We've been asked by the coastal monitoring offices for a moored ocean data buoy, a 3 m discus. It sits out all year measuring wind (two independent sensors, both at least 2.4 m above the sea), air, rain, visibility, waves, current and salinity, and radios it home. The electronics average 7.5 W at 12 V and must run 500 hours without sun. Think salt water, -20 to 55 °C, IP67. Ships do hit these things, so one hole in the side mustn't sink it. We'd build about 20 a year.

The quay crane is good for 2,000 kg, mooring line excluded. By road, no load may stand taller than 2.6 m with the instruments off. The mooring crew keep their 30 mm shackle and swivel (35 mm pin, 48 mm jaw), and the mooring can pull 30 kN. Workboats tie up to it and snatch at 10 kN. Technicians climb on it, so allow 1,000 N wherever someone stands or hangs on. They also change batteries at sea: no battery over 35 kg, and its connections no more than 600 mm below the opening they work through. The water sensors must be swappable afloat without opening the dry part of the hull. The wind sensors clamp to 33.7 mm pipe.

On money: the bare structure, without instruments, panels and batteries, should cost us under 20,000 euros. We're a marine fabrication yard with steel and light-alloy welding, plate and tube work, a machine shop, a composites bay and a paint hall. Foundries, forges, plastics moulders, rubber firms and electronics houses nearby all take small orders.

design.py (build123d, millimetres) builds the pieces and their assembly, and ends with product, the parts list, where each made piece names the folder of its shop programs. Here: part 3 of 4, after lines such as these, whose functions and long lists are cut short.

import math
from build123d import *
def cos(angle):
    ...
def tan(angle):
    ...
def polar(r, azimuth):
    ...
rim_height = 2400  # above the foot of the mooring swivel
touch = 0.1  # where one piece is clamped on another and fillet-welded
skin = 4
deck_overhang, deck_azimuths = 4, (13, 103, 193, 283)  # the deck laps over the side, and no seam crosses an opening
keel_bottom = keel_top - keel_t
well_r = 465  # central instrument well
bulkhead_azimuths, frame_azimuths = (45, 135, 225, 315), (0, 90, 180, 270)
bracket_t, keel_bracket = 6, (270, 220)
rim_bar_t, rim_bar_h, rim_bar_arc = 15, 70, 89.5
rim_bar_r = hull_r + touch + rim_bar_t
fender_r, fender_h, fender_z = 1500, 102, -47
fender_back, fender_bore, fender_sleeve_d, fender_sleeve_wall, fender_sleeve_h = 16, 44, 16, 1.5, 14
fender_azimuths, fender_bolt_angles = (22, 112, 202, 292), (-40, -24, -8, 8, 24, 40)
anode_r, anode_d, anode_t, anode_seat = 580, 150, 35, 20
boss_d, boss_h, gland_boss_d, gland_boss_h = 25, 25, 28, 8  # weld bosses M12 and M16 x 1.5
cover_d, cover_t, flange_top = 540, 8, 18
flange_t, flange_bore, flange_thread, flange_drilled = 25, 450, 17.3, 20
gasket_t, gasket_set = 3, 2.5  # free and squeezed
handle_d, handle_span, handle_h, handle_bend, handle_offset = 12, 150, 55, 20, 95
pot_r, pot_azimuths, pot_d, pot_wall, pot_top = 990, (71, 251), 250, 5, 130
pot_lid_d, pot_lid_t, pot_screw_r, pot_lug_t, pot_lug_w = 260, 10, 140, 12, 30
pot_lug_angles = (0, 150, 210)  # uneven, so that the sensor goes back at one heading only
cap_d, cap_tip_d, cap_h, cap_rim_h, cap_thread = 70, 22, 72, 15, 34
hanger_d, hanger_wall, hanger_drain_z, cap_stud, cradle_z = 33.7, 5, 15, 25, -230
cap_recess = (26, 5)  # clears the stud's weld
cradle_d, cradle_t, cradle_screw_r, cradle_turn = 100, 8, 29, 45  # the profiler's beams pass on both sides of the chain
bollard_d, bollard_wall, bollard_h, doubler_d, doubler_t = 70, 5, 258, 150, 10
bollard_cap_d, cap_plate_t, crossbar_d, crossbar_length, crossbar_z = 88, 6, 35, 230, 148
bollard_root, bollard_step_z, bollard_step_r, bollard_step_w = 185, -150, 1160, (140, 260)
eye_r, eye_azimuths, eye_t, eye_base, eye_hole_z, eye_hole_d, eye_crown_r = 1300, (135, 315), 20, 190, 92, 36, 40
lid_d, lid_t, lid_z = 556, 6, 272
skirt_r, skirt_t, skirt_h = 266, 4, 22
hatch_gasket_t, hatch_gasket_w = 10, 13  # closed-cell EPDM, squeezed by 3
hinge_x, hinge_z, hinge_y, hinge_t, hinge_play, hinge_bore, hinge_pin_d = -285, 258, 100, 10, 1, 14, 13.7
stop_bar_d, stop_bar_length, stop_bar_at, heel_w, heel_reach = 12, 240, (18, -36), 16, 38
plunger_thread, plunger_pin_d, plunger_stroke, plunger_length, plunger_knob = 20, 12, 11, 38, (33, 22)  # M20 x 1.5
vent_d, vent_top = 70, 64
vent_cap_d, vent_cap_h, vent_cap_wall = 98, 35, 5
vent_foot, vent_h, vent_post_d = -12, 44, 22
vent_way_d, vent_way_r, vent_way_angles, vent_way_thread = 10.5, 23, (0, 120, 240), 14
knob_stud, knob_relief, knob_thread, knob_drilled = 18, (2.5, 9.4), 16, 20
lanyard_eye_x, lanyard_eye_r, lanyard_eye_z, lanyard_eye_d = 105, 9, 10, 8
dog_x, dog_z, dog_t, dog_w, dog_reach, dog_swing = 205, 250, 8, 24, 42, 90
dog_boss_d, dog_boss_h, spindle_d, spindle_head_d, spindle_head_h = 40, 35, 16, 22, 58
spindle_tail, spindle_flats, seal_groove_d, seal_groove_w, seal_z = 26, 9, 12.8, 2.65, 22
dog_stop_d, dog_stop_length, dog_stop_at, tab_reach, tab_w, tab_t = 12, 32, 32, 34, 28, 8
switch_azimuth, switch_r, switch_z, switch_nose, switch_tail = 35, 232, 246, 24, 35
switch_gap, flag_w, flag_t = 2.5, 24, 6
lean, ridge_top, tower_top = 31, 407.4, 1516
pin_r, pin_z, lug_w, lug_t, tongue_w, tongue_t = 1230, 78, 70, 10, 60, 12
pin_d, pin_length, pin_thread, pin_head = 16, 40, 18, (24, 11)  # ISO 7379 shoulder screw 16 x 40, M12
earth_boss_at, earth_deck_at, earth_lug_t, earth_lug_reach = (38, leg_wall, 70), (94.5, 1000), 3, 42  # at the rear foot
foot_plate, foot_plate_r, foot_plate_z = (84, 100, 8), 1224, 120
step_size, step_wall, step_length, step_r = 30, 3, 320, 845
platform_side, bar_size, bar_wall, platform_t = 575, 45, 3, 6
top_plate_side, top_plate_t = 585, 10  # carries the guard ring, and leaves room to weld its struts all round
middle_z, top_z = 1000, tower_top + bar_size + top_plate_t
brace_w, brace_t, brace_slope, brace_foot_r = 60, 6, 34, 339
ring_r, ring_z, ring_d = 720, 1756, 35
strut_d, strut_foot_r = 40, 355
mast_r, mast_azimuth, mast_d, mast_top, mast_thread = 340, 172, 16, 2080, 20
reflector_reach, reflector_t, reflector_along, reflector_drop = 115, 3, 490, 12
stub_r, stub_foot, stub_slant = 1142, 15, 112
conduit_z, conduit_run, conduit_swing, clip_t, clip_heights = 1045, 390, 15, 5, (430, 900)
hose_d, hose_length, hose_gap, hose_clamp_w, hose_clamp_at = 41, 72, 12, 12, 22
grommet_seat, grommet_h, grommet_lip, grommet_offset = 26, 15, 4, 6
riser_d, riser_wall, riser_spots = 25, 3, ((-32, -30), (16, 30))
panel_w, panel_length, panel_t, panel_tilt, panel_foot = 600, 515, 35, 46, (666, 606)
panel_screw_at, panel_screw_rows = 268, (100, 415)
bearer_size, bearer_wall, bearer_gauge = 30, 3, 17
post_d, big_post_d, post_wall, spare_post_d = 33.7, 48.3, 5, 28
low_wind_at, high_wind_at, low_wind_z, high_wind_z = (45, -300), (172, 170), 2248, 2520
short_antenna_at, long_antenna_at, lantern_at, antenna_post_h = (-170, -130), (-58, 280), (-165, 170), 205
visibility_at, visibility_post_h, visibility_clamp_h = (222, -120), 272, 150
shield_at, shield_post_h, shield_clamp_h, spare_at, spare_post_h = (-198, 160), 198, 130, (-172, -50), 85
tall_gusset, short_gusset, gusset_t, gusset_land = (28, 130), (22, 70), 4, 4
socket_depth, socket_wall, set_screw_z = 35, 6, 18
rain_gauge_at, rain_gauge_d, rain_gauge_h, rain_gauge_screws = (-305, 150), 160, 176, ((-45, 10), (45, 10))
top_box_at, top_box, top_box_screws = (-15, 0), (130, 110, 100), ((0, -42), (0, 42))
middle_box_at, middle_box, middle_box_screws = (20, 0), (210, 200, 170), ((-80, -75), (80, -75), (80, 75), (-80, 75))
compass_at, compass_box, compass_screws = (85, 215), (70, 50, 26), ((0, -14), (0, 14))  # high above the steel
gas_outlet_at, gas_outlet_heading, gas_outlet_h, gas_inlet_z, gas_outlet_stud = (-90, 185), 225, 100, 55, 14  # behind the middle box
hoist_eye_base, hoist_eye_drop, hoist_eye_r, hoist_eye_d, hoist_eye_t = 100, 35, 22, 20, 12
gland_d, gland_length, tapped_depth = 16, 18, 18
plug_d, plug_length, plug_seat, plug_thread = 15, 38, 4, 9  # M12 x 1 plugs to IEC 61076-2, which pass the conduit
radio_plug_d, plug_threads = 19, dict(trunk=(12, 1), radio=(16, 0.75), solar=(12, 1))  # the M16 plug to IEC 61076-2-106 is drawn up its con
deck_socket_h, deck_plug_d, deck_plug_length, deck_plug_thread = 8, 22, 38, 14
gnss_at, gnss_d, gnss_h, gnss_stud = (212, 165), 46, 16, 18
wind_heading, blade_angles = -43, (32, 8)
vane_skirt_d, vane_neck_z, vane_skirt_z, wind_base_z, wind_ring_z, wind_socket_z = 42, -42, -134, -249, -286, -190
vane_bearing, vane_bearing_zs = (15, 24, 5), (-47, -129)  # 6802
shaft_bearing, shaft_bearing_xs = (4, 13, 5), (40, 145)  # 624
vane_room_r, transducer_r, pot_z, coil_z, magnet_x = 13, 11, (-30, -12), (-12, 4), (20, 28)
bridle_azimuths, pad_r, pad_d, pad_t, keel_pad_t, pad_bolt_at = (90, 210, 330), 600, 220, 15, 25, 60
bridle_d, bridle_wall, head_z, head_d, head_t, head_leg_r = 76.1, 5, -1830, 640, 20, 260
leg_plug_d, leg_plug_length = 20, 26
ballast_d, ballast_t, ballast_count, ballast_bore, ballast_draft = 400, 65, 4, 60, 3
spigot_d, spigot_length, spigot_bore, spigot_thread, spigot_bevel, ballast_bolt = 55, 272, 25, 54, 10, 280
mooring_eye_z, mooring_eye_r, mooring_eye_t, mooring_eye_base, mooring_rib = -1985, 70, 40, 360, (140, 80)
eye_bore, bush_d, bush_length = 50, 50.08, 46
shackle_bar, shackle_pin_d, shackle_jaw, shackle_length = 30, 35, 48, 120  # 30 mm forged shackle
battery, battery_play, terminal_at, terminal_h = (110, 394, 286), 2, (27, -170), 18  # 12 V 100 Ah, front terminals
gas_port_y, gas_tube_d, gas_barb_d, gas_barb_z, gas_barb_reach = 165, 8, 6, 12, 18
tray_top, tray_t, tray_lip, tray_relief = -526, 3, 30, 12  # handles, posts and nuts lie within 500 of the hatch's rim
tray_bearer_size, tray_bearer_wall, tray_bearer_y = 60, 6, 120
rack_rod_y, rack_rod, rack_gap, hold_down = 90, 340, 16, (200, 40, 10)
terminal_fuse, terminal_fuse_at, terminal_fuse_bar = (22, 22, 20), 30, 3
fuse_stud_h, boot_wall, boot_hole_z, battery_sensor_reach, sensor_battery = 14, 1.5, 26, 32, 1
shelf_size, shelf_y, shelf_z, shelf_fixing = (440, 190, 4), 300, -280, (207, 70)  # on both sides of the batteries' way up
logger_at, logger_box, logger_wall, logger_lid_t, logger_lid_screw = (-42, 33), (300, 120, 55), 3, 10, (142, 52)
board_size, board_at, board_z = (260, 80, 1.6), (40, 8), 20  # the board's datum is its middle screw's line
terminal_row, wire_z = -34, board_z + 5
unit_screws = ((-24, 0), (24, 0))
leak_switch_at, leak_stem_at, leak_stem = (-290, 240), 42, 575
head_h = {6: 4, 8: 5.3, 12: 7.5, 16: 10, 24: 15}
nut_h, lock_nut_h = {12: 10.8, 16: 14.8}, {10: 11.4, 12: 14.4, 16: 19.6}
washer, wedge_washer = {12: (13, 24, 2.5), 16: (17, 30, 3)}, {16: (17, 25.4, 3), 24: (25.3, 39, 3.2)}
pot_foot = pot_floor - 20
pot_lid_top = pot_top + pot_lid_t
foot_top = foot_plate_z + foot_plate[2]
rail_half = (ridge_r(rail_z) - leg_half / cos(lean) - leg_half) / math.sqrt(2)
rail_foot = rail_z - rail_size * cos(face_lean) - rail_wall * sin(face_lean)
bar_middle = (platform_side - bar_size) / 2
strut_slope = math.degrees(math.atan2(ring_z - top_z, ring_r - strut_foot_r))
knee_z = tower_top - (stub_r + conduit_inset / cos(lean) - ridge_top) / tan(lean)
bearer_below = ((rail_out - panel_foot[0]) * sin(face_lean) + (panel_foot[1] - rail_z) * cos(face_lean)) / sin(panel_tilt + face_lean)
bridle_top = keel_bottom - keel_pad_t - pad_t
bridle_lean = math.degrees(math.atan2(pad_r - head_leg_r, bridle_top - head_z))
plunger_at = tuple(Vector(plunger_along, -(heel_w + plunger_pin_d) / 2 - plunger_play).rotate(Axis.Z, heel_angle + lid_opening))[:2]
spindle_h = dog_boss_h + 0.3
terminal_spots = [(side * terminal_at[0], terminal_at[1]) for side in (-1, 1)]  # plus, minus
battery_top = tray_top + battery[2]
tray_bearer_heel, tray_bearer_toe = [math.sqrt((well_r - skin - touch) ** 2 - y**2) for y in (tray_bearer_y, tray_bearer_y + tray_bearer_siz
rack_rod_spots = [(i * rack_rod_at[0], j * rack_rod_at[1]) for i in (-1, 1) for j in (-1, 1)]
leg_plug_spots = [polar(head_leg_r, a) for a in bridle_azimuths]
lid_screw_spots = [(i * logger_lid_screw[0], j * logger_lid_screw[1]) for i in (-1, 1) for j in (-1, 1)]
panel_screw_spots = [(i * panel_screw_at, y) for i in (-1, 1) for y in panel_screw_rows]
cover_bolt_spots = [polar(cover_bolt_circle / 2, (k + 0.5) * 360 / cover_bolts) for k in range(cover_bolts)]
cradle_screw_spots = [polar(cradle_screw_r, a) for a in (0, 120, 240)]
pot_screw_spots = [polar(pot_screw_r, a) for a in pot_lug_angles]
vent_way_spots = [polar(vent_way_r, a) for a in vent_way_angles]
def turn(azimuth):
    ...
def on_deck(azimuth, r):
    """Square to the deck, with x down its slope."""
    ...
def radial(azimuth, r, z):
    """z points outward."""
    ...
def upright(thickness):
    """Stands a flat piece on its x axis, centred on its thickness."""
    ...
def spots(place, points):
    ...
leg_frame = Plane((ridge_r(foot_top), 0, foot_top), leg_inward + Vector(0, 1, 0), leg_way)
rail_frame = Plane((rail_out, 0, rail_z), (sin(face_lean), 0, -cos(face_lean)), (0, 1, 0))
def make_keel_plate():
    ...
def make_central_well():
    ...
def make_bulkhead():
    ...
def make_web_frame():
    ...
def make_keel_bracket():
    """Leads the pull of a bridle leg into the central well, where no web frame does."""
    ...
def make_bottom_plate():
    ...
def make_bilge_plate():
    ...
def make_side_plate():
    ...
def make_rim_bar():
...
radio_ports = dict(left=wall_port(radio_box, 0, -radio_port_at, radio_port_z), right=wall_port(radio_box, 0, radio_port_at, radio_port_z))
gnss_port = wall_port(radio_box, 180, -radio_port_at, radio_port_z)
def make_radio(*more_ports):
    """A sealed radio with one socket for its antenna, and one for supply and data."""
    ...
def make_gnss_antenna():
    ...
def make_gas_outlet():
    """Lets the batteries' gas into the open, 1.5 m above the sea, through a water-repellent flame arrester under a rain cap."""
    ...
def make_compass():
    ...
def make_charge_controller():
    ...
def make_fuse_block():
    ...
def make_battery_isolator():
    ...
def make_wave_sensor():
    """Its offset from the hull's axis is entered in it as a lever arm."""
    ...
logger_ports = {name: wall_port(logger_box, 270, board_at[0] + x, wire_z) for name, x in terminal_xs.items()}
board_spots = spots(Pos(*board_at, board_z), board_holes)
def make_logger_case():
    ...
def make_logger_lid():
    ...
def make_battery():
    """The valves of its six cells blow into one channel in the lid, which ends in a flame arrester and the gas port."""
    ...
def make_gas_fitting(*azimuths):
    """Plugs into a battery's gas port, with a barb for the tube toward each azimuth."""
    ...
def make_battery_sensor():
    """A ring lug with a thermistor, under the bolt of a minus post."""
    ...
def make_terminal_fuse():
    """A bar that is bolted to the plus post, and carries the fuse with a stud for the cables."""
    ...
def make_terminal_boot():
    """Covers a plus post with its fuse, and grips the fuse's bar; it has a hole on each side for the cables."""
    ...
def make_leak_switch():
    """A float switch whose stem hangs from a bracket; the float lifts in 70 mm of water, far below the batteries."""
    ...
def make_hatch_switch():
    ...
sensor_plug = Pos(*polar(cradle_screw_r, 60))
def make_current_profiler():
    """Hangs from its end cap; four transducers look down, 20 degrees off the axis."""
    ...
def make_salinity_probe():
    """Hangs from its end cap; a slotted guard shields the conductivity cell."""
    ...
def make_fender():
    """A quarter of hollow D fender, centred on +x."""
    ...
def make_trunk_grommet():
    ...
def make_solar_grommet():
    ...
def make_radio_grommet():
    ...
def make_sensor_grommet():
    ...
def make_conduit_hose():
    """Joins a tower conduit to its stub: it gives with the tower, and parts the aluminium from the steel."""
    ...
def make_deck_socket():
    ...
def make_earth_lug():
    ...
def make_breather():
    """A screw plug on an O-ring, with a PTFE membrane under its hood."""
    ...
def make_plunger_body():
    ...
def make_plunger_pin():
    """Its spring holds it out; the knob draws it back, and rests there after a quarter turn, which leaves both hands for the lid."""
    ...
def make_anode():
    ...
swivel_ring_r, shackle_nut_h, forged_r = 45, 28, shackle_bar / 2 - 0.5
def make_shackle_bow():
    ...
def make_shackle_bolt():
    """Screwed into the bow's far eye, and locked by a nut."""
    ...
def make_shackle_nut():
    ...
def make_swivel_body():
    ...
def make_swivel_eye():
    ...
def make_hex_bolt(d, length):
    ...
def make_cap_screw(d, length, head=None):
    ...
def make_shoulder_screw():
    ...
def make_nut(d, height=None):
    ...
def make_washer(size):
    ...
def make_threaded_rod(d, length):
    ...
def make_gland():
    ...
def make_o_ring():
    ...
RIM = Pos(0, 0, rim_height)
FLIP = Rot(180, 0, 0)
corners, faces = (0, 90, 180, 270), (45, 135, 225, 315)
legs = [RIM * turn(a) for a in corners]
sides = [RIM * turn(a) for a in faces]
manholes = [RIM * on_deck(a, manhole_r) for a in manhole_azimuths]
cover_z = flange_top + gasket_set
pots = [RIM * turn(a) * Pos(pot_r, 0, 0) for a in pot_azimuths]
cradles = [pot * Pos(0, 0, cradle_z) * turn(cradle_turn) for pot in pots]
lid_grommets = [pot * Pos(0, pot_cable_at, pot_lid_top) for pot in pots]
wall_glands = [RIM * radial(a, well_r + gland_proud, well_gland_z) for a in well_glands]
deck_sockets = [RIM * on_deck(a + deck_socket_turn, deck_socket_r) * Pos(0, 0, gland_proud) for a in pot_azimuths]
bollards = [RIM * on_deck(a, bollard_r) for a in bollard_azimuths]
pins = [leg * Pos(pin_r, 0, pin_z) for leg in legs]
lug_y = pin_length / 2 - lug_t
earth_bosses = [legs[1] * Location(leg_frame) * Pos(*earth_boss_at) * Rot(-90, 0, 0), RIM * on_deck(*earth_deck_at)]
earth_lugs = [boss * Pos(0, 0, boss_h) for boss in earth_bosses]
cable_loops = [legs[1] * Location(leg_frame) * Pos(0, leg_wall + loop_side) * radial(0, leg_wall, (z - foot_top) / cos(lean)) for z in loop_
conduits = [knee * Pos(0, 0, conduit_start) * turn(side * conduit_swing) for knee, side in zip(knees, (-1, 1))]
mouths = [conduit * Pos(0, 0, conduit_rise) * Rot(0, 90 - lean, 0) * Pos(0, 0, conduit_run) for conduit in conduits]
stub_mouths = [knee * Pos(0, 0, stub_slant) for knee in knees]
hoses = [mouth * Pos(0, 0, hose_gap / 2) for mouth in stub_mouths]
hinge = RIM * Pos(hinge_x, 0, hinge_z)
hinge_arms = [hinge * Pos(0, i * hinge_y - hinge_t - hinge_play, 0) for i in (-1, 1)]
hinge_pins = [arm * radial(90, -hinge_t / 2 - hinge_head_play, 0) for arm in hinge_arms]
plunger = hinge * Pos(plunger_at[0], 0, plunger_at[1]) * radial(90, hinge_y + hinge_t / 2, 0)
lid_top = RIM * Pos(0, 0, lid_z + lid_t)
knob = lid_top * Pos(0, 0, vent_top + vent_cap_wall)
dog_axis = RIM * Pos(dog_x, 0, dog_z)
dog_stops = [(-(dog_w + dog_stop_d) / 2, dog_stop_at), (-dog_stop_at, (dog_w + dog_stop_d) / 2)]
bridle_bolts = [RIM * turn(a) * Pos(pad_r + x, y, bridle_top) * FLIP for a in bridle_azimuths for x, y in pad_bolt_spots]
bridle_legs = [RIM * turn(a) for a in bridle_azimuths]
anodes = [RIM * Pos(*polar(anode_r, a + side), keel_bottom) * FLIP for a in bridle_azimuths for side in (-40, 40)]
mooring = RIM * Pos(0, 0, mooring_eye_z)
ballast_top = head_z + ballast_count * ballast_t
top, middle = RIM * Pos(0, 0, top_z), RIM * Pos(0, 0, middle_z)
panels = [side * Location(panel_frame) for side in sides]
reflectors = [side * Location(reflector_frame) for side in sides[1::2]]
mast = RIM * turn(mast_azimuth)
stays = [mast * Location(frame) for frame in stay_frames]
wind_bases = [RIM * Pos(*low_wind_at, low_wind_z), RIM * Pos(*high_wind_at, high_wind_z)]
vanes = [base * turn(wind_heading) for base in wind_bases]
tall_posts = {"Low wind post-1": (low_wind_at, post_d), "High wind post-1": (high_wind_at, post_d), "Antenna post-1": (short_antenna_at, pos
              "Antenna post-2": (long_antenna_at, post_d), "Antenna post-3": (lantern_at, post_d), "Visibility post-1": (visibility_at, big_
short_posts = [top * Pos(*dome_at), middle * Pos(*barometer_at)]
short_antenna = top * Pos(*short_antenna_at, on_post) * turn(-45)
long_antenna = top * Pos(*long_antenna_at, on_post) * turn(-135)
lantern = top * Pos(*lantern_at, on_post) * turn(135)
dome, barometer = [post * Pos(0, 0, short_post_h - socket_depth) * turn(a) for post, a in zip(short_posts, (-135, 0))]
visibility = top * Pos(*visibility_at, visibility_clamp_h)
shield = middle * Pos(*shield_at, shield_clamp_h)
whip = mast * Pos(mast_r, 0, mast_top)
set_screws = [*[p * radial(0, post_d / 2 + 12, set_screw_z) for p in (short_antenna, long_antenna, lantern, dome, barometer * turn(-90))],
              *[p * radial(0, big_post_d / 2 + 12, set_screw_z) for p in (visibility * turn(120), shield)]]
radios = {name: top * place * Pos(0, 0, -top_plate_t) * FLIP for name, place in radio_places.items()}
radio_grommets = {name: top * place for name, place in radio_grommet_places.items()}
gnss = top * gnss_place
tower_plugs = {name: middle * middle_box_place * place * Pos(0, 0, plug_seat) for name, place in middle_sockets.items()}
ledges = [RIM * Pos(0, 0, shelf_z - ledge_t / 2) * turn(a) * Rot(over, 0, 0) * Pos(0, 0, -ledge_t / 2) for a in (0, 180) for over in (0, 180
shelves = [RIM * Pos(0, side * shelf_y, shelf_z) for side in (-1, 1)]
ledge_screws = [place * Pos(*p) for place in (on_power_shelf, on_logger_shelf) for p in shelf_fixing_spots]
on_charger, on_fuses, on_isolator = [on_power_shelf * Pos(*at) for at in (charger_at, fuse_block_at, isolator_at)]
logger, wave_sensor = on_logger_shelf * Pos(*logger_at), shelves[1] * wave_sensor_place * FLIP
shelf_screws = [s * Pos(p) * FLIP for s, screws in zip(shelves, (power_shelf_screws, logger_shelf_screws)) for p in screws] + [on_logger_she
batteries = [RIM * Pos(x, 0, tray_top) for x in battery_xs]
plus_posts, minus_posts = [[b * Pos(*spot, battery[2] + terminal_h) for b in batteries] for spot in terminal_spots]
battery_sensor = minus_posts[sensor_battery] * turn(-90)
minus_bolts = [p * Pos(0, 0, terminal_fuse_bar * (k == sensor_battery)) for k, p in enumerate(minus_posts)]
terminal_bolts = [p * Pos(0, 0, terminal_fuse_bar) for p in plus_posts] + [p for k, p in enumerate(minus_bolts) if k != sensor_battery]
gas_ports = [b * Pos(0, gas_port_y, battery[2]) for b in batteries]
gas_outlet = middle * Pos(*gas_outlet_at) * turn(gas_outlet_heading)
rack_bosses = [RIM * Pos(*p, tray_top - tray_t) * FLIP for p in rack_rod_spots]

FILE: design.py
leak_switch = RIM * Pos(*leak_switch_at, shelf_z + boss_h) * turn(-90)
hatch_switch = RIM * turn(switch_azimuth) * Pos(switch_r, 0, switch_z) * Rot(-90, 0, 0)
fender_bolts = [RIM * radial(a + b, rim_bar_r + fender_sleeve_h, fender_z) for a in fender_azimuths for b in fender_bolt_angles]
top_screws, platform_screws = [[plate * Pos(p) * Pos(0, 0, -t) * FLIP for p in screws]
                               for plate, t, screws in ((top, top_plate_t, top_plate_screws), (middle, platform_t, middle_plate_screws))]

if __name__ == "__main__":
    screw_m6x20, screw_m6x25, m12_plug = make_cap_screw(6, 20), make_cap_screw(6, 25), make_plug(plug_d, plug_length, 12, plug_thread)

    def each(piece, places):
        return [place * piece for place in places]

    assembly = Compound(children=[
        RIM * Pos(0, 0, keel_bottom) * make_keel_plate(),  # Keel plate-1
        RIM * make_central_well(),  # Central well-1
        *each(make_bulkhead(), [RIM * turn(a) * upright(skin) for a in bulkhead_azimuths]),  # Bulkhead
        *each(make_web_frame(), [RIM * turn(a) * upright(skin) for a in frame_azimuths]),  # Web frame
        *each(make_keel_bracket(), [leg * upright(bracket_t) for leg in bridle_legs[1:]]),  # Keel bracket
        *each(make_bollard_step(), [RIM * turn(a) * Pos(0, 0, bollard_step_z) for a in bulkhead_azimuths[::2]]),  # Bollard step
        *each(make_bottom_plate(), [RIM * turn(a) for a in pot_azimuths]),  # Bottom plate
        *each(make_bilge_plate(), sides),  # Bilge plate
        *each(make_side_plate(), sides),  # Side plate
        *each(make_rim_bar(), [RIM * turn(a - rim_bar_arc / 2) for a in fender_azimuths]),  # Rim bar
        *each(make_well_deck_plate(), [RIM * turn(a) for a in deck_azimuths[1::2]]),  # Well deck plate
        *each(make_conduit_deck_plate(), [RIM * turn(a) for a in deck_azimuths[::2]]),  # Conduit deck plate
        *each(make_weld_boss(), [*anodes, *rack_bosses, leak_switch * Pos(0, 0, -boss_h), earth_bosses[1]]),  # Weld boss
        *each(make_gland_boss(), [g * Pos(0, 0, -gland_boss_h) for g in wall_glands + deck_sockets]),  # Gland boss
        *each(make_anode(), [a * Pos(0, 0, boss_h) for a in anodes]),  # Anode
        *each(make_hex_bolt(12, 35), [a * Pos(0, 0, boss_h + anode_seat) for a in anodes]),  # Anode bolt
        *each(make_fender(), [RIM * turn(a) * Pos(0, 0, fender_z) for a in fender_azimuths]),  # Fender
        *each(make_fender_sleeve(), [b * Pos(0, 0, -fender_sleeve_h) for b in fender_bolts]),  # Fender sleeve
        *each(make_washer(washer[12]), fender_bolts),  # Fender washer
        *each(make_cap_screw(12, 30), [b * Pos(0, 0, washer[12][2]) for b in fender_bolts]),  # Fender screw
        *each(make_manhole_flange(), [m * Pos(0, 0, flange_top - flange_t) for m in manholes]),  # Manhole flange
        *each(make_manhole_gasket(), [m * Pos(0, 0, flange_top - (gasket_t - gasket_set) / 2) for m in manholes]),  # Manhole gasket
        *each(make_manhole_cover(), [m * Pos(0, 0, cover_z) for m in manholes]),  # Manhole cover
        *each(make_cover_handle(), [m * Pos(i * handle_offset, 0, cover_z + cover_t) for m in manholes for i in (-1, 1)]),  # Cover handle
        *each(make_hex_bolt(12, 25), [m * Pos(*p, cover_z + cover_t) for m in manholes for p in cover_bolt_spots]),  # Cover bolt
        *each(make_sensor_well(), [p * Pos(0, 0, pot_foot) for p in pots]),  # Sensor well
        *each(make_well_lug(), [p * turn(a) * Pos(0, 0, pot_top - pot_lug_t) for p in pots for a in pot_lug_angles]),  # Well lug
        *each(make_well_lid(), [p * Pos(0, 0, pot_top) for p in pots]),  # Well lid
        *each(make_hex_bolt(8, 20), [p * Pos(*s, pot_lid_top) for p in pots for s in pot_screw_spots]),  # Well lid bolt
        *each(make_hanger_cap(), [p * Pos(0, 0, pot_lid_top) for p in pots]),  # Hanger cap
        *each(make_threaded_rod(16, cap_stud), [p * Pos(0, 0, pot_lid_top + cap_stud) for p in pots]),  # Cap stud
        *each(make_hanger_tube(), [c * Pos(0, 0, cradle_t) for c in cradles]),  # Hanger tube
        *each(make_cradle_plate(), cradles),  # Cradle plate
        cradles[0] * make_salinity_probe(),  # Salinity probe-1
        cradles[1] * make_current_profiler(),  # Current profiler-1
        *each(screw_m6x20, [c * Pos(*p, cradle_t) for c in cradles for p in cradle_screw_spots]),  # Cradle screw
        *each(make_gland(), wall_glands),  # Cable gland
        *each(make_sensor_grommet(), lid_grommets),  # Sensor grommet
        *each(make_deck_socket(), deck_sockets),  # Deck socket
        *each(make_plug(deck_plug_d, deck_plug_length, 16, deck_plug_thread), [s * Pos(0, 0, deck_socket_h) for s in deck_sockets]),  # Deck plug
        *each(make_bollard_doubler(), bollards),  # Bollard doubler
        *each(make_bollard_post(), [b * Pos(0, 0, -bollard_root) for b in bollards]),  # Bollard post
        *each(make_bollard_cap(), [b * Pos(0, 0, doubler_t + bollard_h) for b in bollards]),  # Bollard cap
        *each(make_crossbar(), [b * radial(90, -crossbar_length / 2, doubler_t + crossbar_z) for b in bollards]),  # Crossbar
        *each(make_crossbar_cap(), [b * radial(a, crossbar_length / 2, doubler_t + crossbar_z) for b in bollards for a in (90, -90)]),  # Crossbar cap
        *each(make_lifting_eye(), [RIM * on_deck(a, eye_r) * Pos(0, 0, touch) * upright(eye_t) for a in eye_azimuths]),  # Lifting eye
        *each(make_foot_lug(), [p * Pos(0, i * (lug_y + lug_t / 2), 0) * upright(lug_t) for p in pins for i in (-1, 1)]),  # Foot lug
        *each(make_conduit_stub(), [leg * Pos(stub_r, 0, stub_foot) for leg in legs[::2]]),  # Conduit stub
        *each(make_conduit_hose(), [h * Pos(0, 0, -hose_length / 2) for h in hoses]),  # Conduit hose
        *each(make_band_clamp(hose_d - 0.6, hose_clamp_w), [h * turn(180) * Pos(0, 0, i * hose_clamp_at - hose_clamp_w / 2) for h in hoses for i in (-1, 1)]),  # Hose clamp
        RIM * make_coaming(),  # Coaming-1
        hinge * Pos(0, -hinge_y, 0) * upright(hinge_t) * make_hinge_lug(),  # Hinge lug-1
        hinge * Pos(0, hinge_y, 0) * upright(hinge_t) * make_stay_lug(),  # Stay lug-1
        plunger * make_plunger_body(),  # Plunger body-1
        plunger * make_plunger_pin(),  # Plunger pin-1
        hinge * Pos(stop_bar_at[0], 0, stop_bar_at[1]) * radial(90, -stop_bar_length / 2, 0) * make_stop_bar(),  # Stop bar-1
        RIM * Pos(0, 0, dog_z + dog_boss_h - spindle_h) * make_dog_keeper(),  # Dog keeper-1
        hatch_switch * Pos(0, 0, -tab_t / 2) * make_switch_tab(),  # Switch tab-1
        hatch_switch * make_hatch_switch(),  # Hatch switch-1
        hatch_switch * Pos(0, 0, tab_t / 2) * make_nut(12, 6),  # Switch lock nut-1
        hatch_switch * Pos(0, 0, switch_nose + switch_gap + flag_t) * FLIP * make_switch_flag(),  # Switch flag-1
        RIM * Pos(0, 0, lid_z) * make_hatch_lid(),  # Hatch lid-1
        RIM * Pos(0, 0, lid_z - skirt_h) * make_lid_skirt(),  # Lid skirt-1
        RIM * Pos(0, 0, lid_z - hatch_gasket_t) * make_hatch_gasket(),  # Hatch gasket-1
        *each(make_hinge_arm(), [arm * upright(hinge_t) for arm in hinge_arms]),  # Hinge arm
        *each(make_hinge_pin(), hinge_pins),  # Hinge pin
        *each(make_nut(10, lock_nut_h[10]), [p * Pos(0, 0, hinge_grip + hinge_t) for p in hinge_pins]),  # Hinge lock nut
        lid_top * make_vent_neck(),  # Vent neck-1
        *each(make_breather(), [lid_top * Pos(*p, vent_h) for p in vent_way_spots]),  # Breather
        knob * Pos(0, 0, -vent_cap_h) * make_vent_cap(),  # Vent cap-1
        knob * make_vent_knob(),  # Vent knob-1
        lid_top * Pos(lanyard_eye_x, 0) * turn(90) * upright(skin) * make_lanyard_eye(),  # Lanyard eye-1
        dog_axis * make_dog_boss(),  # Dog boss-1
        dog_axis * Pos(0, 0, dog_boss_h) * FLIP * make_dog_spindle(),  # Dog spindle-1
        dog_axis * Pos(0, 0, seal_z - 0.3) * make_o_ring(),  # Spindle seal-1
        dog_axis * Pos(0, 0, dog_boss_h - spindle_h - dog_t) * make_dog(),  # Dog-1
        dog_axis * Pos(0, 0, dog_boss_h - spindle_h - dog_t) * FLIP * make_nut(12, lock_nut_h[12]),  # Dog nut-1
        *each(make_dog_stop(), [RIM * Pos(dog_x + x, y, lid_z - dog_stop_length) for x, y in dog_stops]),  # Dog stop
        *each(make_keel_pad(), [b * Pos(pad_r, 0, keel_bottom - keel_pad_t) for b in bridle_legs]),  # Keel pad
        *each(make_bridle_pad(), [b * Pos(pad_r, 0, bridle_top) for b in bridle_legs]),  # Bridle pad
        *each(make_washer(wedge_washer[16]), bridle_bolts),  # Bridle lock washer
        *each(make_hex_bolt(16, 40), [b * Pos(0, 0, wedge_washer[16][2]) for b in bridle_bolts]),  # Bridle bolt
        *each(make_bridle_leg(), [b * Pos(head_leg_r, 0, head_z) * Rot(0, bridle_lean, 0) for b in bridle_legs]),  # Bridle leg
        RIM * Pos(0, 0, head_z - head_t) * make_bridle_head(),  # Bridle head-1
        *each(make_leg_plug(), [RIM * Pos(*p, head_z - leg_plug_length) for p in leg_plug_spots]),  # Leg plug
        mooring * upright(mooring_eye_t) * make_mooring_eye(),  # Mooring eye-1
        *each(make_mooring_rib(), [RIM * turn(a) * Pos(mooring_eye_t / 2, 0, head_z - head_t) * upright(pad_t) for a in (90, -90)]),  # Mooring rib
        RIM * Pos(0, 0, head_z - head_t) * make_ballast_spigot(),  # Ballast spigot-1
        *each(make_ballast_disc(), [RIM * Pos(0, 0, head_z + k * ballast_t) for k in range(ballast_count)]),  # Ballast disc

        RIM * Pos(0, 0, ballast_top) * make_ballast_washer(),  # Ballast washer-1
        RIM * Pos(0, 0, ballast_top + pad_t) * make_washer(wedge_washer[24]),  # Ballast lock washer-1
        RIM * Pos(0, 0, ballast_top + pad_t + wedge_washer[24][2]) * make_hex_bolt(24, ballast_bolt),  # Ballast bolt-1
        mooring * radial(-90, -bush_length / 2, 0) * make_eye_bush(),  # Eye bush-1
        mooring * make_shackle_bow(),  # Shackle bow-1
        mooring * make_shackle_bolt(),  # Shackle bolt-1
        mooring * radial(90, shackle_jaw / 2 + shackle_bar, 0) * make_shackle_nut(),  # Shackle lock nut-1
        mooring * make_swivel_body(),  # Swivel body-1
        mooring * make_swivel_eye(),  # Swivel eye-1
        *each(make_tray_bearer(), [RIM * turn(a) * Location(Plane((tray_bearer_heel, tray_bearer_y, tray_top - tray_t), (0, 1, 0), (-1, 0, 0))) for a in (0, 180)]),  # Tray bearer
        RIM * Pos(0, 0, tray_top - tray_t) * make_battery_tray(),  # Battery tray-1
        *each(make_battery(), batteries),  # Battery
        *each(make_terminal_fuse(), plus_posts),  # Terminal fuse
        battery_sensor * make_battery_sensor(),  # Battery sensor-1
        *each(make_hex_bolt(8, 12), terminal_bolts),  # Terminal bolt
        minus_bolts[sensor_battery] * make_hex_bolt(8, 16),  # Long terminal bolt-1
        *each(make_terminal_boot(), plus_posts),  # Terminal boot
        *each(make_gas_fitting(0, 180), gas_ports[:-1]),  # Gas tee
        gas_ports[-1] * make_gas_fitting(180),  # Gas elbow-1
        *each(make_threaded_rod(12, rack_rod), [RIM * Pos(*p, tray_top - boss_h + rack_rod) for p in rack_rod_spots]),  # Rack rod
        *each(make_hold_down_bar(), [RIM * Pos(*p, battery_top) for p in rack_rod_spots]),  # Hold-down bar
        *each(make_nut(12, lock_nut_h[12]), [RIM * Pos(*p, battery_top + hold_down[2]) for p in rack_rod_spots]),  # Rack nut
        *each(make_shelf_ledge(), ledges),  # Shelf ledge
        shelves[0] * make_power_shelf(),  # Power shelf-1
        shelves[1] * make_logger_shelf(),  # Logger shelf-1
        *each(make_cap_screw(6, 12), ledge_screws),  # Ledge screw
        wave_sensor * make_wave_sensor(),  # Wave sensor-1
        on_charger * make_charge_controller(),  # Charge controller-1
        on_fuses * make_fuse_block(),  # Fuse block-1
        on_isolator * make_battery_isolator(),  # Battery isolator-1
        logger * make_logger_case(),  # Logger case-1
        logger * Pos(*board_at, board_z) * make_logger_board(),  # Logger board-1
        *each(make_cap_screw(3, 8, (5.6, 2.4)), [logger * Pos(p) * Pos(0, 0, board_size[2]) for p in board_spots]),  # Board screw
        logger * Pos(0, 0, logger_box[2]) * make_logger_lid(),  # Logger lid-1
        *each(make_cap_screw(4, 20), [logger * Pos(*p, logger_box[2] + logger_lid_t) for p in lid_screw_spots]),  # Logger lid screw
        *each(make_cap_screw(6, 16), shelf_screws),  # Shelf screw
        leak_switch * make_leak_switch(),  # Leak switch-1
        leak_switch * Pos(0, 0, 5) * make_hex_bolt(12, 25),  # Leak switch bolt-1
        *each(make_leg(), [leg * Location(leg_frame) for leg in legs]),  # Leg
        *each(make_foot_plate(), [leg * Pos(foot_plate_r, 0, foot_plate_z) for leg in legs]),  # Foot plate
        *each(make_foot_tongue(), [p * upright(tongue_t) for p in pins]),  # Foot tongue
        *each(make_foot_sleeve(), [p * radial(a, tongue_t / 2, 0) * FLIP for p in pins for a in (-90, 90)]),  # Foot sleeve
        *each(make_washer(washer[12]), [p * radial(90, pin_length / 2, 0) for p in pins]),  # Foot washer
        *each(make_shoulder_screw(), [p * radial(-90, pin_length / 2, 0) for p in pins]),  # Foot bolt
        *each(make_nut(12, lock_nut_h[12]), [p * radial(90, pin_length / 2 + washer[12][2], 0) for p in pins]),  # Foot nut
        earth_bosses[0] * make_earth_boss(),  # Earth boss-1
        *each(make_earth_lug(), earth_lugs),  # Earth lug
        *each(make_hex_bolt(12, 25), [lug * Pos(0, 0, earth_lug_t) for lug in earth_lugs]),  # Earth bolt
        *each(make_rail(), [side * Location(rail_frame) * Pos(0, 0, -rail_half) for side in sides]),  # Rail
        *each(make_step(), [leg * Location(Plane((step_r, -step_length / 2, rail_foot), (0, 0, -1), (0, 1, 0))) for leg in legs[1::2]]),  # Step
        *each(make_platform_bar(), [side * Pos(bar_middle, -bar_middle, z - bar_size / 2) * Rot(-90, 0, 0) for z in (top_z - top_plate_t, middle_z - platform_t) for side in sides]),  # Platform bar
        top * Pos(0, 0, -top_plate_t) * make_top_plate(),  # Top plate-1
        middle * Pos(0, 0, -platform_t) * make_middle_plate(),  # Middle plate-1
        middle * Pos(0, 0, -platform_t) * upright(hoist_eye_t) * make_hoist_eye(),  # Hoist eye-1
        *each(make_brace(), [leg * Pos(brace_foot_r, 0, middle_z) * Rot(0, 90 - brace_slope, 0) for leg in legs]),  # Brace
        *each(make_panel_bearer(), [p * Pos(i * panel_screw_at - bearer_gauge, -bearer_below, 0) * Rot(-90, 0, 0) for p in panels for i in (-1, 1)]),  # Panel bearer
        *each(make_ring_strut(), [leg * Pos(strut_foot_r, 0, top_z) * Rot(0, 90 - strut_slope, 0) * turn(-45) for leg in legs]),  # Ring strut
        *each(make_guard_rail(), [side * Pos(0, 0, ring_z) for side in sides[1::2]]),  # Guard rail
        mast * Pos(mast_r, 0, top_z) * make_mast(),  # Mast-1
        stays[0] * make_front_stay(),  # Front stay-1
        stays[1] * make_rear_stay(),  # Rear stay-1
        *each(make_reflector_back(), reflectors),  # Reflector back
        *each(make_reflector_fin(), [r * Pos(0, 0, reflector_t) * turn(90) * upright(reflector_t) for r in reflectors]),  # Reflector fin
        *each(make_reflector_wing(), [r * turn(a) * Pos(reflector_t / 2, 0, reflector_t) * upright(reflector_t) for r in reflectors for a in (0, 180)]),  # Reflector wing
        *each(make_tower_conduit(), conduits),  # Tower conduit
        *each(make_conduit_clip(), [leg * Location(leg_frame) * Pos(0, 0, (z - foot_top) / cos(lean)) for leg in legs[::2] for z in clip_heights]),  # Conduit clip
        *each(make_cable_loop(), cable_loops),  # Cable loop
        *each(make_trunk_grommet(), [mouths[0], stub_mouths[0]]),  # Trunk grommet
        *each(make_solar_grommet(), [mouths[1], stub_mouths[1]]),  # Solar grommet
        *each(make_cable_riser(), [middle * Pos(*p, middle_box[2]) for p in riser_spots]),  # Cable riser
        top * Pos(*low_wind_at) * make_low_wind_post(),  # Low wind post-1
        top * Pos(*high_wind_at) * make_high_wind_post(),  # High wind post-1
        *each(make_antenna_post(), [top * Pos(*at) for at in (short_antenna_at, long_antenna_at, lantern_at)]),  # Antenna post
        *each(make_short_post(), short_posts),  # Short post
        top * Pos(*visibility_at) * make_visibility_post(),  # Visibility post-1
        middle * Pos(*shield_at) * make_shield_post(),  # Shield post-1
        *each(make_post_cap(), [p * Pos(0, 0, -platform_t) for p in (top * Pos(*visibility_at, visibility_post_h), middle * Pos(*shield_at, shield_post_h), middle * Pos(*spare_at, spare_post_h))]),  # Post cap
        middle * Pos(*spare_at) * make_spare_post(),  # Spare post-1
        *each(make_tall_gusset(), [top * Pos(*at) * turn(a) * Pos(d / 2, 0, 0) * upright(gusset_t) for at, d in tall_posts.values() for a in corners]),  # Tall gusset
        *each(make_short_gusset(), [post * turn(a) * Pos(post_d / 2, 0, 0) * upright(gusset_t) for post in short_posts for a in corners]),  # Short gusset
        *each(make_panel_frame(), panels),  # Solar panel frame
        *each(make_panel_cells(), [p * Pos(0, panel_length / 2, panel_t - 3) for p in panels]),  # Solar panel cells
        *each(make_cap_screw(6, 12), [p * Pos(*s, -bearer_wall) * FLIP for p in panels for s in panel_screw_spots]),  # Panel screw
        top * top_box_place * make_top_junction_box(),  # Top junction box-1
        middle * middle_box_place * make_middle_junction_box(),  # Middle junction box-1
        top * rain_gauge_place * make_rain_gauge(),  # Rain gauge-1
        top * compass_place * make_compass(),  # Compass-1
        *each(screw_m6x25, top_screws),  # Top screw
        *each(screw_m6x20, platform_screws),  # Platform screw
        tower_plugs["trunk"] * m12_plug,  # Trunk plug-1
        tower_plugs["radio"] * make_plug(radio_plug_d, plug_length, 16, plug_thread),  # Radio plug-1
        tower_plugs["solar"] * m12_plug,  # Solar plug-1
        gas_outlet * make_gas_outlet(),  # Gas outlet-1
        gas_outlet * Pos(0, 0, -platform_t) * FLIP * make_nut(12, 6),  # Outlet nut-1
        radios["mobile"] * make_radio(),  # Mobile modem-1
        radios["uhf"] * make_radio(),  # UHF modem-1
        radios["ais"] * make_radio(gnss_port),  # AIS transponder-1
        *each(screw_m6x25, [top * Pos(p) for p in radio_screws]),  # Radio screw
        *each(make_radio_grommet(), radio_grommets.values()),  # Radio grommet
        gnss * make_gnss_antenna(),  # GNSS antenna-1
        gnss * Pos(0, 0, -top_plate_t) * FLIP * make_nut(12, 6),  # Antenna nut-1
        short_antenna * make_short_antenna(),  # Short antenna-1
        long_antenna * make_long_antenna(),  # Long antenna-1
        lantern * make_lantern(),  # Lantern-1
        dome * make_satellite_dome(),  # Satellite dome-1
        barometer * make_barometer(),  # Barometer-1
        visibility * make_visibility_sensor(),  # Visibility sensor-1
        shield * make_radiation_shield(),  # Radiation shield-1
        *each(make_hex_bolt(6, 12), set_screws),  # Collar screw
        whip * make_whip_antenna(),  # Whip antenna-1
        *each(make_wind_base(), wind_bases),  # Wind base
        *each(make_band_clamp(vane_skirt_d, 10), [b * Pos(0, 0, z) for b in wind_bases for z in (wind_base_z + 4, wind_ring_z + 10)]),  # Band clamp
        *each(make_vane_potentiometer(), [b * Pos(0, 0, pot_z[0]) for b in wind_bases]),  # Vane potentiometer
        *each(make_speed_coil(), [b * Pos(0, 0, coil_z[0]) for b in wind_bases]),  # Speed coil
        *each(bearing_ring(vane_bearing, False), [v * Pos(0, 0, z) for v in vanes for z in vane_bearing_zs]),  # Vane bearing inner ring
        *each(bearing_ring(vane_bearing, True), [v * Pos(0, 0, z) for v in vanes for z in vane_bearing_zs]),  # Vane bearing outer ring
        *each(make_vane_skirt(), vanes),  # Vane skirt
        *each(make_vane_body(), vanes),  # Vane body
        *each(make_potentiometer_shaft(), [v * Pos(0, 0, pot_z[0] + 4.5) for v in vanes]),  # Potentiometer shaft
        *each(make_nose_cone(), vanes),  # Nose cone
        *each(bearing_ring(shaft_bearing, True), [v * along_x(x) for v in vanes for x in shaft_bearing_xs]),  # Propeller bearing outer ring
        *each(bearing_ring(shaft_bearing, False), [v * along_x(x) for v in vanes for x in shaft_bearing_xs]),  # Propeller bearing inner ring
        *each(make_propeller_shaft(), vanes),  # Propeller shaft
        *each(make_propeller_magnet(), [v * along_x(magnet_x[0]) for v in vanes]),  # Propeller magnet
        *each(make_propeller(), [v * Rot(a, 0, 0) for v, a in zip(vanes, blade_angles)]),  # Propeller
    ])

    YELLOW, BLACK, GREY, WHITE = "#f2c218 paint", "#141416 paint", "#d3d8e8 paint", "#e4e6f0 plastic"
    STEEL, STAINLESS, BAR_ALLOY, SHEET_ALLOY = "mild steel S235", "stainless steel 316", "aluminium 6061-T6", "aluminium 5052-H32"
    MONITOR, PANEL, SWIVEL = "wind monitor 05106 marine, with direction potentiometer and speed coil", "solar panel 12 V 40 W", "swivel shackle 30 mm, galvanised, 85 kN"
    PLUNGER = "spring indexing plunger M20 x 1.5, pin 12, with rest position, all stainless"

    def made(material, finish, *pieces, **more):
        return {name: {"folder": name.lower().replace(" ", "_").replace("-", "_"), "material": material, "finish": finish, **more} for name in pieces}

    def unit(bought, finish, material, grams, threads=()):
        return {"bought": bought, "finish": finish, "material": material, "grams": grams, **({"threads": list(threads)} if threads else {})}

    def fastener(bought, finish="stainless steel"):
        return {"bought": bought, "material": STAINLESS, "finish": finish}

    def thread(d, pitch, place, start, end, male=False):
        return {"male": male, "d": d, "pitch": pitch, "from": list((place * Pos(0, 0, start)).position), "to": list((place * Pos(0, 0, end)).position)}

    def tapped(points, depth=tapped_depth):
        return [thread(6, 1, Pos(*p), 0, depth) for p in points]

    def collar(post, azimuth=0):
        return [thread(6, 1, radial(azimuth, post / 2, set_screw_z), socket_wall, 0)]

    def all_of(piece, count, first=1):
        return [f"{piece}-{k}" for k in range(first, first + count)]

    def joined(how, pieces, *others):
        """Joins each of the pieces to each of the others."""
        return [[a, b, how] for a in pieces for b in others]

    def paired(how, pieces, others):
        """Shares the pieces out evenly among the others."""
        return [[a, others[k * len(others) // len(pieces)], how] for k, a in enumerate(pieces)]

    def seams(pieces):
        return paired("weld", pieces, pieces[1:] + pieces[:1])

    def bridging(pieces, plates, shift):
        """Welds each piece to its plate, and to the next or the last one round."""
        return paired("weld", pieces, plates) + paired("weld", pieces, plates[shift:] + plates[:shift])

    def axis(place, way=(0, 0, 1)):
        return list((place * Pos(*way)).position - place.position)

    def put(copies, way=(0, 0, 1), travel=400):
        return {"put": [copies] if isinstance(copies, str) else copies, "from": list(way), "travel": travel}

    def put_each(copies, places, way=(0, 0, 1), travel=400):
        """One step for each place, with its share of the copies, from a side of that place."""
        share = len(copies) // len(places)
        return [put(copies[k * share:(k + 1) * share], axis(place, way), travel) for k, place in enumerate(places)]

    def led(copy, *moves):
        return {"put": [copy], "path": [list(move) for move in moves]}

    def group(name, first, steps, way=(0, 0, 1), travel=400, **more):
        return [{"group": name, "steps": [{"put": [first]}, *steps]}, {**put("@" + name, way, travel), **more}]

    def at(x, y, z):
        return Vector(x, y, z + rim_height)

    def port(place, reach, start=gland_length):
        """Leaves a gland along its axis."""
        return spots(place, [(0, 0, start), (0, 0, start + reach)])

    def cable(d, *points, radius=60, body="hull", finish="black rubber"):
        """Straight runs between the points, with the widest bends that they leave room for."""
        ways = [(b - a).normalized() for a, b in zip(points, points[1:])]
        halves = [0, *(tan(a.get_angle(b) / 2) for a, b in zip(ways, ways[1:])), 0]
        room = [(b - a).length / max(halves[k] + halves[k + 1], 1e-6) for k, (a, b) in enumerate(zip(points, points[1:]))]
        through = [(points[0], ways[0])]
        for k in range(1, len(ways)):
            reach = halves[k] * min(radius, 0.97 * room[k - 1], 0.97 * room[k])
            through += [(points[k] - ways[k - 1] * reach, ways[k - 1]), (points[k] + ways[k] * reach, ways[k])][reach < 1:]
        through.append((points[-1], ways[-1]))
        return {"d": d, "finish": finish, "through": [[body, [round(v, 2) for v in p], [round(v, 4) for v in way]] for p, way in through]}

    def to_top_box(name, reach=42):
        return port(top * top_box_place * top_ports[name], reach)[::-1]

    def to_middle_box(place, reach=45):
        return port(middle * middle_box_place * place, reach)[::-1]

    def from_plug(name):
        return port(tower_plugs[name], 20, plug_length)

    def to_logger(name, high, reach=42):
        """Drops to the shelf, passes its gland and ends in its terminal."""
        inside = logger_box[1] / 2 + board_at[1] + terminal_row - 4
        gland_end, outside = port(logger * logger_ports[name], inside + gland_length + reach, -inside)
        return [Vector(outside.X, outside.Y, high + rim_height), outside, gland_end]

    def round_well(z, *azimuths):
        """Along the wall of the central well, clear of the shaft under the hatch."""
        return [at(*polar(well_r - 30, a), z) for a in azimuths]

    def down_conduit(k, side, wall_gland):
        """From the conduit's upper end, down the leg, across the dry bay and into the central well."""
        under_deck = spots(legs[2 * k], [(stub_r, -side, knee_z), (stub_r, -side, -38 - 2 * side), (stub_r, 130, -38 - 2 * side)])
        return [*spots(mouths[k], [(0, side, 30), (0, side, -conduit_run)]), *under_deck, *port(wall_gland, 240, -90)[::-1]]

    def to_radio(name, hole, socket_name, high=30):
        """Down through one hole of the radio's grommet, round a drip loop under the top frame, and into its socket."""
        above, below = spots(radio_grommets[name], [(0, hole * grommet_offset, z) for z in (high, -85)])
        end, outside = port(radios[name] * radio_ports[socket_name], 24)
        return [above, below, Vector(outside.X, outside.Y, below.Z), outside, end]

    def panel_lead(k, side, *route):
        x, y, z = panel_lead_at
        return cable(6, *spots(panels[k], [(x + side * panel_box[0] / 2, y, z), (x + side * 110, y, z), (x + side * 130, y - 10, -45)]), *route, *to_middle_box(panel_ports[faces[k]]))

    def behind_panel(k):
        return spots(sides[k], [(platform_side / 2 + 10, -130, middle_z - 60), (platform_side / 2 + 10, -130, middle_z + 35)])

    def sensor_lead(k):
        """Up the well, through the pot's lid and over to its plug on the deck; unplugged, it lifts out with the sensor."""
        return cable(7, *port(cradles[k] * sensor_plug, 80), *port(lid_grommets[k], 103, -65), *port(deck_sockets[k], 62, deck_socket_h + deck_plug_length)[::-1], radius=34)

    def from_deck_socket(k, wall_gland):
        """Across the dry bay and into the central well."""
        return [*port(deck_sockets[k], -200, -gland_boss_h), *port(wall_gland, 190, -45)[::-1]]

    def plus(k, beside):
        """Beside the stud of a battery's fuse, in line with the holes of its boot."""
        return (plus_posts[k] * Pos(beside, terminal_fuse_at, boot_hole_z)).position

    def minus(k, above):
        """Over the bolt of a battery's minus post."""
        return (minus_bolts[k] * Pos(0, 0, head_h[8] + above)).position

    def barb(k, beside):
        return (gas_ports[k] * Pos(beside, 0, gas_barb_z)).position

    def down_hatch(copy, place, lift):
        """Is lowered through the middle of the hatch, and moved over to its place."""
        return led(copy, (0, 0, lift), (-place.position.X, -place.position.Y, 0), (0, 0, 1000))

    wind_leads = [port(b * Pos(wind_box_x, 0, wind_box_z) * FLIP, 45) for b in wind_bases]
    switch_lead = port(hatch_switch * FLIP, 25, switch_tail)
    deck_plates = ["Conduit deck plate-1", "Well deck plate-1", "Conduit deck plate-2", "Well deck plate-2"]
    bulkheads, web_frames, leg_names, rails = all_of("Bulkhead", 4), all_of("Web frame", 4), all_of("Leg", 4), all_of("Rail", 4)
    top_bars, middle_bars, hinge_lugs = all_of("Platform bar", 4), all_of("Platform bar", 4, 5), ["Hinge lug-1", "Stay lug-1"]
    bilge_plates, side_plates, stay_names = all_of("Bilge plate", 4), all_of("Side plate", 4), ["Front stay-1", "Rear stay-1"]
    grommets, stub_grommets = [[f"Trunk grommet-{k}", f"Solar grommet-{k}"] for k in (1, 2)]
    radio_names, plug_names = ["Mobile modem-1", "UHF modem-1", "AIS transponder-1"], ["Trunk plug-1", "Radio plug-1", "Solar plug-1"]
    gas_fittings = [*all_of("Gas tee", 3), "Gas elbow-1"]

    def monitor_parts(k, pieces, twice=()):
        return [f"{piece}-{k}" for piece in pieces] + [copy for piece in twice for copy in all_of(piece, 2, 2 * k - 1)]

    def fixed_parts(k):
        return monitor_parts(k, ["Wind base", "Vane potentiometer", "Speed coil"], ["Band clamp", "Vane bearing inner ring"])

    def vane_parts(k):
        return monitor_parts(k, ["Vane body", "Vane skirt", "Nose cone", "Potentiometer shaft"], ["Vane bearing outer ring", "Propeller bearing outer ring"])

    def rotor_parts(k):
        return monitor_parts(k, ["Propeller", "Propeller shaft", "Propeller magnet"], ["Propeller bearing inner ring"])

    DOWNWARD, OUTWARD = (0, 0, -1), (1, 0, 0)

    product = {
        "name": "Moored ocean monitoring data buoy, 3 m discus",
        "yearly": 20,
        "pieces": {
            **made(STEEL, BLACK, "Keel plate", "Bottom plate", "Bilge plate", "Weld boss", "Bollard post", "Bollard cap", "Crossbar", "Crossbar cap", "Lifting eye",
                   "Keel pad", "Bridle pad", "Bridle leg", "Leg plug", "Bridle head", "Mooring eye", "Mooring rib", "Ballast spigot", "Ballast washer"),
            **made(STEEL, YELLOW, "Central well", "Bulkhead", "Web frame", "Keel bracket", "Bollard step", "Side plate", "Rim bar", "Well deck plate", "Conduit deck plate", "Manhole flange",
                   "Manhole cover", "Cover handle", "Well lug", "Well lid", "Bollard doubler", "Foot lug", "Conduit stub", "Coaming", "Hinge lug", "Lanyard eye", "Shelf ledge", "Tray bearer",
                   "Stop bar", "Dog keeper", "Switch tab", "Switch flag", "Hatch lid", "Lid skirt", "Hinge arm", "Vent cap", "Dog stop", "Battery tray", "Hold-down bar"),
            **made(STEEL, YELLOW, "Gland boss", threads=[thread(16, 1.5, Pos(), gland_boss_h, 0)]),
            **made(STEEL, YELLOW, "Stay lug", threads=[thread(plunger_thread, 1.5, Pos(*plunger_at), hinge_t, 0)]),
            **made(STAINLESS, YELLOW, "Dog boss"),  # stainless for the O-ring's bore; welded with 309L filler
            **made(STEEL, YELLOW, "Sensor well", inside=BLACK),  # antifouling
            **made(STAINLESS, YELLOW, "Vent neck", threads=[thread(12, 1.75, Pos(), vent_top + knob_relief[0], vent_top + knob_stud, True),
                                                            *[thread(12, 1.5, Pos(*p, vent_h), 0, -vent_way_thread) for p in vent_way_spots]]),  # stainless, since its ways can't be painted; welded with 309L filler
            **made("phosphor bronze", "#7d7040 bronze", "Vent knob", threads=[thread(12, 1.75, Pos(), 0, knob_thread)]),
            **made("phosphor bronze", "#7d7040 bronze", "Hanger cap", threads=[thread(16, 2, Pos(), cap_recess[1], cap_thread)]),
            **made("phosphor bronze", "#7d7040 bronze", "Dog spindle"),
            **made(STAINLESS, "stainless steel", "Hanger tube", "Cradle plate", "Hinge pin", "Dog", "Fender sleeve"),
            **made("cast iron", BLACK, "Ballast disc"),
            **made("rubber EPDM", "black rubber", "Manhole gasket"),
            **made("foam", "black rubber", "Hatch gasket"),
            **made("alloy steel 42CrMo4", "zinc steel", "Eye bush"),
            **made("acetal (POM)", "black plastic", "Foot sleeve"),
            **made(BAR_ALLOY, GREY, "Leg", "Rail", "Step", "Platform bar", "Brace", "Panel bearer", "Ring strut", "Guard rail", "Mast", "Front stay", "Rear stay", "Cable riser", "Low wind post",
                   "High wind post", "Antenna post", "Short post", "Visibility post", "Shield post", "Spare post", "Earth boss"),
            **made("aluminium 6061-T4", GREY, "Tower conduit", "Cable loop"),
            **made(SHEET_ALLOY, GREY, "Foot plate", "Foot tongue", "Top plate", "Middle plate", "Reflector back", "Reflector fin", "Reflector wing", "Conduit clip",
                   "Tall gusset", "Short gusset", "Post cap", "Hoist eye"),
            **made(SHEET_ALLOY, "anodised aluminium", "Power shelf", "Logger shelf"),
            **made("FR4", "green", "Logger board"),
            "Fender": unit("hollow D fender 100 x 75, 2.3 m", "#24222c rubber", "rubber EPDM", 13000),
            "Anode": unit("zinc hull anode, disc 150 x 35", "zinc", "zinc", 3600),
            "Battery": unit("sealed lead-acid battery 12 V 100 Ah, AGM for cyclic use, front terminals, central gas port", "dark grey plastic", "ABS", 31000,
                            [thread(8, 1.25, Pos(*spot, battery[2] + terminal_h), 0, -14) for spot in terminal_spots]),
            "Terminal fuse": unit("battery terminal fuse 58 V 30 A on its holder, ignition-protected", "#c0281e plastic", "PC V0", 90),
            "Terminal boot": unit("insulating boot for a terminal's holder", "#c0281e rubber", "silicone", 18),
            "Battery sensor": unit("temperature sensor NTC 10k in a ring lug M8, for the charge controller", "tin", "copper", 15),
            "Gas tee": unit("barbed degassing tee for tube 8 x 6", "white plastic", "PP", 2),
            "Gas elbow": unit("barbed degassing elbow for tube 8 x 6", "white plastic", "PP", 2),
            "Gas outlet": unit("end-of-line flame arrester with rain cap, M12 stud and a fitting for tube 8 x 6", WHITE, "PP", 60, [thread(12, 1, Pos(), 0, -gas_outlet_stud, True)]),
            "Solar panel frame": unit(PANEL, "anodised aluminium", "aluminium 6063-T6", 1900, tapped(panel_screw_spots, 12)),
            "Solar panel cells": unit(PANEL, "#2e2866 plastic", "glass", 2200),
            "Salinity probe": unit("conductivity, temperature and depth sensor 12 V 0.2 W, RS-485, sealed to 350 m", "white plastic", "acetal (POM)", 3400, tapped(cradle_screw_spots, -tapped_depth)),
            "Current profiler": unit("acoustic current profiler 600 kHz 12 V 1 W, RS-485, sealed to 300 m", "#26509a plastic", "acetal (POM)", 7000, tapped(cradle_screw_spots, -tapped_depth)),
            "Wave sensor": unit("inertial wave sensor 12 V 0.7 W, RS-485", "#26509a paint", "aluminium 6061-T6", 1500, tapped(unit_screws)),
            "Compass": unit("tilt-compensated compass sensor 12 V 0.2 W, RS-485, IP67", GREY, "aluminium 6061-T6", 180, tapped(compass_screws)),
            "Charge controller": unit("solar charge controller 12 V 20 A: absorption 14.4 V, float 13.7 V, -24 mV/K by its sensor, which also stops the charge of a hot bank; its load output cuts off at low voltage",
                                      "anodised aluminium", "aluminium 6063-T6", 600, tapped(unit_screws)),
            "Mobile modem": unit("mobile network modem 12 V 0.4 W, RS-485, IP67, external antenna", GREY, "aluminium 6063-T6", 350, tapped(unit_screws)),
            "UHF modem": unit("UHF radio modem 12 V 0.3 W, RS-485, IP67, external antenna", GREY, "aluminium 6063-T6", 350, tapped(unit_screws)),
            "AIS transponder": unit("AIS aid-to-navigation transponder with GNSS receiver, 12 V 0.3 W, RS-485, IP67, external antennas", GREY, "aluminium 6063-T6", 350, tapped(unit_screws)),
            "GNSS antenna": unit("GNSS antenna with M12 stud, IP67", WHITE, "ASA", 70, [thread(12, 1, Pos(), 0, -gnss_stud, True)]),
            "Fuse block": unit("fuse block 32 V with two feeds and a negative bus, fuses 20 A, 7.5 A and 1 A, ignition-protected", "black plastic", "PC V0", 250, tapped(unit_screws)),
            "Battery isolator": unit("battery isolator switch 48 V 100 A, ignition-protected", "#c0281e plastic", "PC V0", 220, tapped(unit_screws)),
            "Logger case": unit("sealed enclosure base 300 x 120, IP67, with eight glands and a vent", "light grey plastic", "PC V0", 540,
                                [*tapped(logger_screws, 14), *[thread(3, 0.5, Pos(p), 0, -8) for p in board_spots], *[thread(4, 0.7, Pos(*p, logger_box[2]), 0, -14) for p in lid_screw_spots]]),
            "Logger lid": unit("enclosure lid 300 x 120 with its seal", "clear", "PC V0", 200),
            "Leak switch": unit("stem float switch 24 V 0.5 A with its bracket", "stainless steel", STAINLESS, 260),
            "Hatch switch": unit("inductive proximity sensor M12, range 4 mm, 12 V 0.1 W", "stainless steel", STAINLESS, 35, [thread(12, 1, Pos(), 8 - switch_tail, switch_nose, True)]),

            "Top junction box": unit("junction box IP67 with terminals, surge arresters, glands and two conduit hubs", GREY, "aluminium 6061-T6", 1300, tapped(top_box_screws)),
            "Middle junction box": unit("junction box IP67 with terminals, panel diodes, glands, three sockets and two conduit hubs", GREY, "aluminium 6061-T6", 3600,
                                        [*tapped(middle_box_screws), *[thread(*plug_threads[name], place, plug_seat, plug_seat + plug_thread, True) for name, place in middle_sockets.items()]]),
            **{f"{name.title()} plug": unit(f"M{plug_threads[name][0]} cable plug, {kind}, IP67", "black plastic", "TPU", 20, [thread(*plug_threads[name], Pos(), 0, plug_thread + 3)])
               for name, kind in (("trunk", "A-coded, 12 poles, 1.5 A"), ("radio", "keyed, 19 poles, 3 A"), ("solar", "L-coded, 4 poles, 16 A"))},
            "Deck socket": unit("wet-mateable bulkhead socket M16 x 1.5, keyed, 4 poles, with its O-ring and tail, tight when open", "stainless steel", STAINLESS, 60,
                                [thread(16, 1.5, Pos(), 0, -gland_boss_h, True), thread(16, 1.5, Pos(), deck_socket_h, deck_socket_h + deck_plug_thread, True)]),
            "Deck plug": unit("wet-mateable cable plug, keyed, 4 poles, with its locking sleeve", "black plastic", "TPU", 25, [thread(16, 1.5, Pos(), 0, deck_plug_thread + 3)]),
            "Earth lug": unit("tinned cable lug 25 mm2 for M12", "tin", "copper", 25),
            "Rain gauge": unit("rain gauge 160 mm, 12 V 0.1 W, RS-485", WHITE, "ASA", 1100, tapped(rain_gauge_screws)),
            "Short antenna": unit("mobile network rod antenna with pipe mount", WHITE, "ASA", 300, collar(post_d)),
            "Long antenna": unit("UHF rod antenna with pipe mount", WHITE, "ASA", 380, collar(post_d)),
            "Whip antenna": unit("VHF whip antenna with loading coil and M10 stud", "#9aa0ae paint", STAINLESS, 450, [thread(10, 1.5, Pos(), 0, -16, True)]),
            "Lantern": unit("LED marine lantern 12 V 1 W with pipe mount", "white plastic", "PC", 500, collar(post_d)),
            "Satellite dome": unit("satellite terminal with GNSS receiver in a dome, 12 V 0.5 W, RS-485, IP67, with pipe mount", WHITE, "ASA", 350, collar(post_d)),
            "Barometer": unit("barometer sensor with static port, 12 V 0.1 W, RS-485", GREY, "aluminium 6061-T6", 700, collar(post_d, -90)),
            "Visibility sensor": unit("forward-scatter visibility sensor 12 V 2 W, RS-485", GREY, "aluminium 6061-T6", 3000, collar(big_post_d, 120)),
            "Radiation shield": unit("temperature and humidity sensor 12 V 0.1 W in a 12-plate shield, RS-485", WHITE, "ASA", 700, collar(big_post_d)),
            "Wind base": unit(MONITOR, "black plastic", "ASA", 300),
            "Band clamp": unit(MONITOR, "stainless steel", STAINLESS, 15),
            "Vane potentiometer": unit(MONITOR, "anodised aluminium", "aluminium 6061-T6", 20),
            "Speed coil": unit(MONITOR, "copper", "copper", 20),
            "Vane bearing inner ring": unit(MONITOR, "stainless steel", STAINLESS, 3),
            "Vane bearing outer ring": unit(MONITOR, "stainless steel", STAINLESS, 5),
            "Vane skirt": unit(MONITOR, "black plastic", "ASA", 90),
            "Vane body": unit(MONITOR, WHITE, "ASA", 230),
            "Potentiometer shaft": unit(MONITOR, "stainless steel", STAINLESS, 4),
            "Nose cone": unit(MONITOR, "black plastic", "ASA", 150),
            "Propeller bearing outer ring": unit(MONITOR, "stainless steel", STAINLESS, 2),
            "Propeller bearing inner ring": unit(MONITOR, "stainless steel", STAINLESS, 1),
            "Propeller shaft": unit(MONITOR, "stainless steel", STAINLESS, 16),
            "Propeller magnet": unit(MONITOR, "dark grey", "ferrite", 10),
            "Propeller": unit(MONITOR, "black plastic", "PP", 35),
            "Shackle bow": unit(SWIVEL, "zinc steel", "steel C45", 3300, [thread(shackle_pin_d, 4, radial(90, shackle_jaw / 2, 0), 0, shackle_bar)]),
            "Swivel body": unit(SWIVEL, "zinc steel", "steel C45", 2900),
            "Swivel eye": unit(SWIVEL, "zinc steel", "steel C45", 2100),
            "Shackle bolt": unit("shackle bolt 35 mm, galvanised", "zinc steel", "steel C45", 1200, [thread(shackle_pin_d, 4, radial(90, shackle_jaw / 2, 0), 0, shackle_bar + shackle_nut_h + 8, True)]),
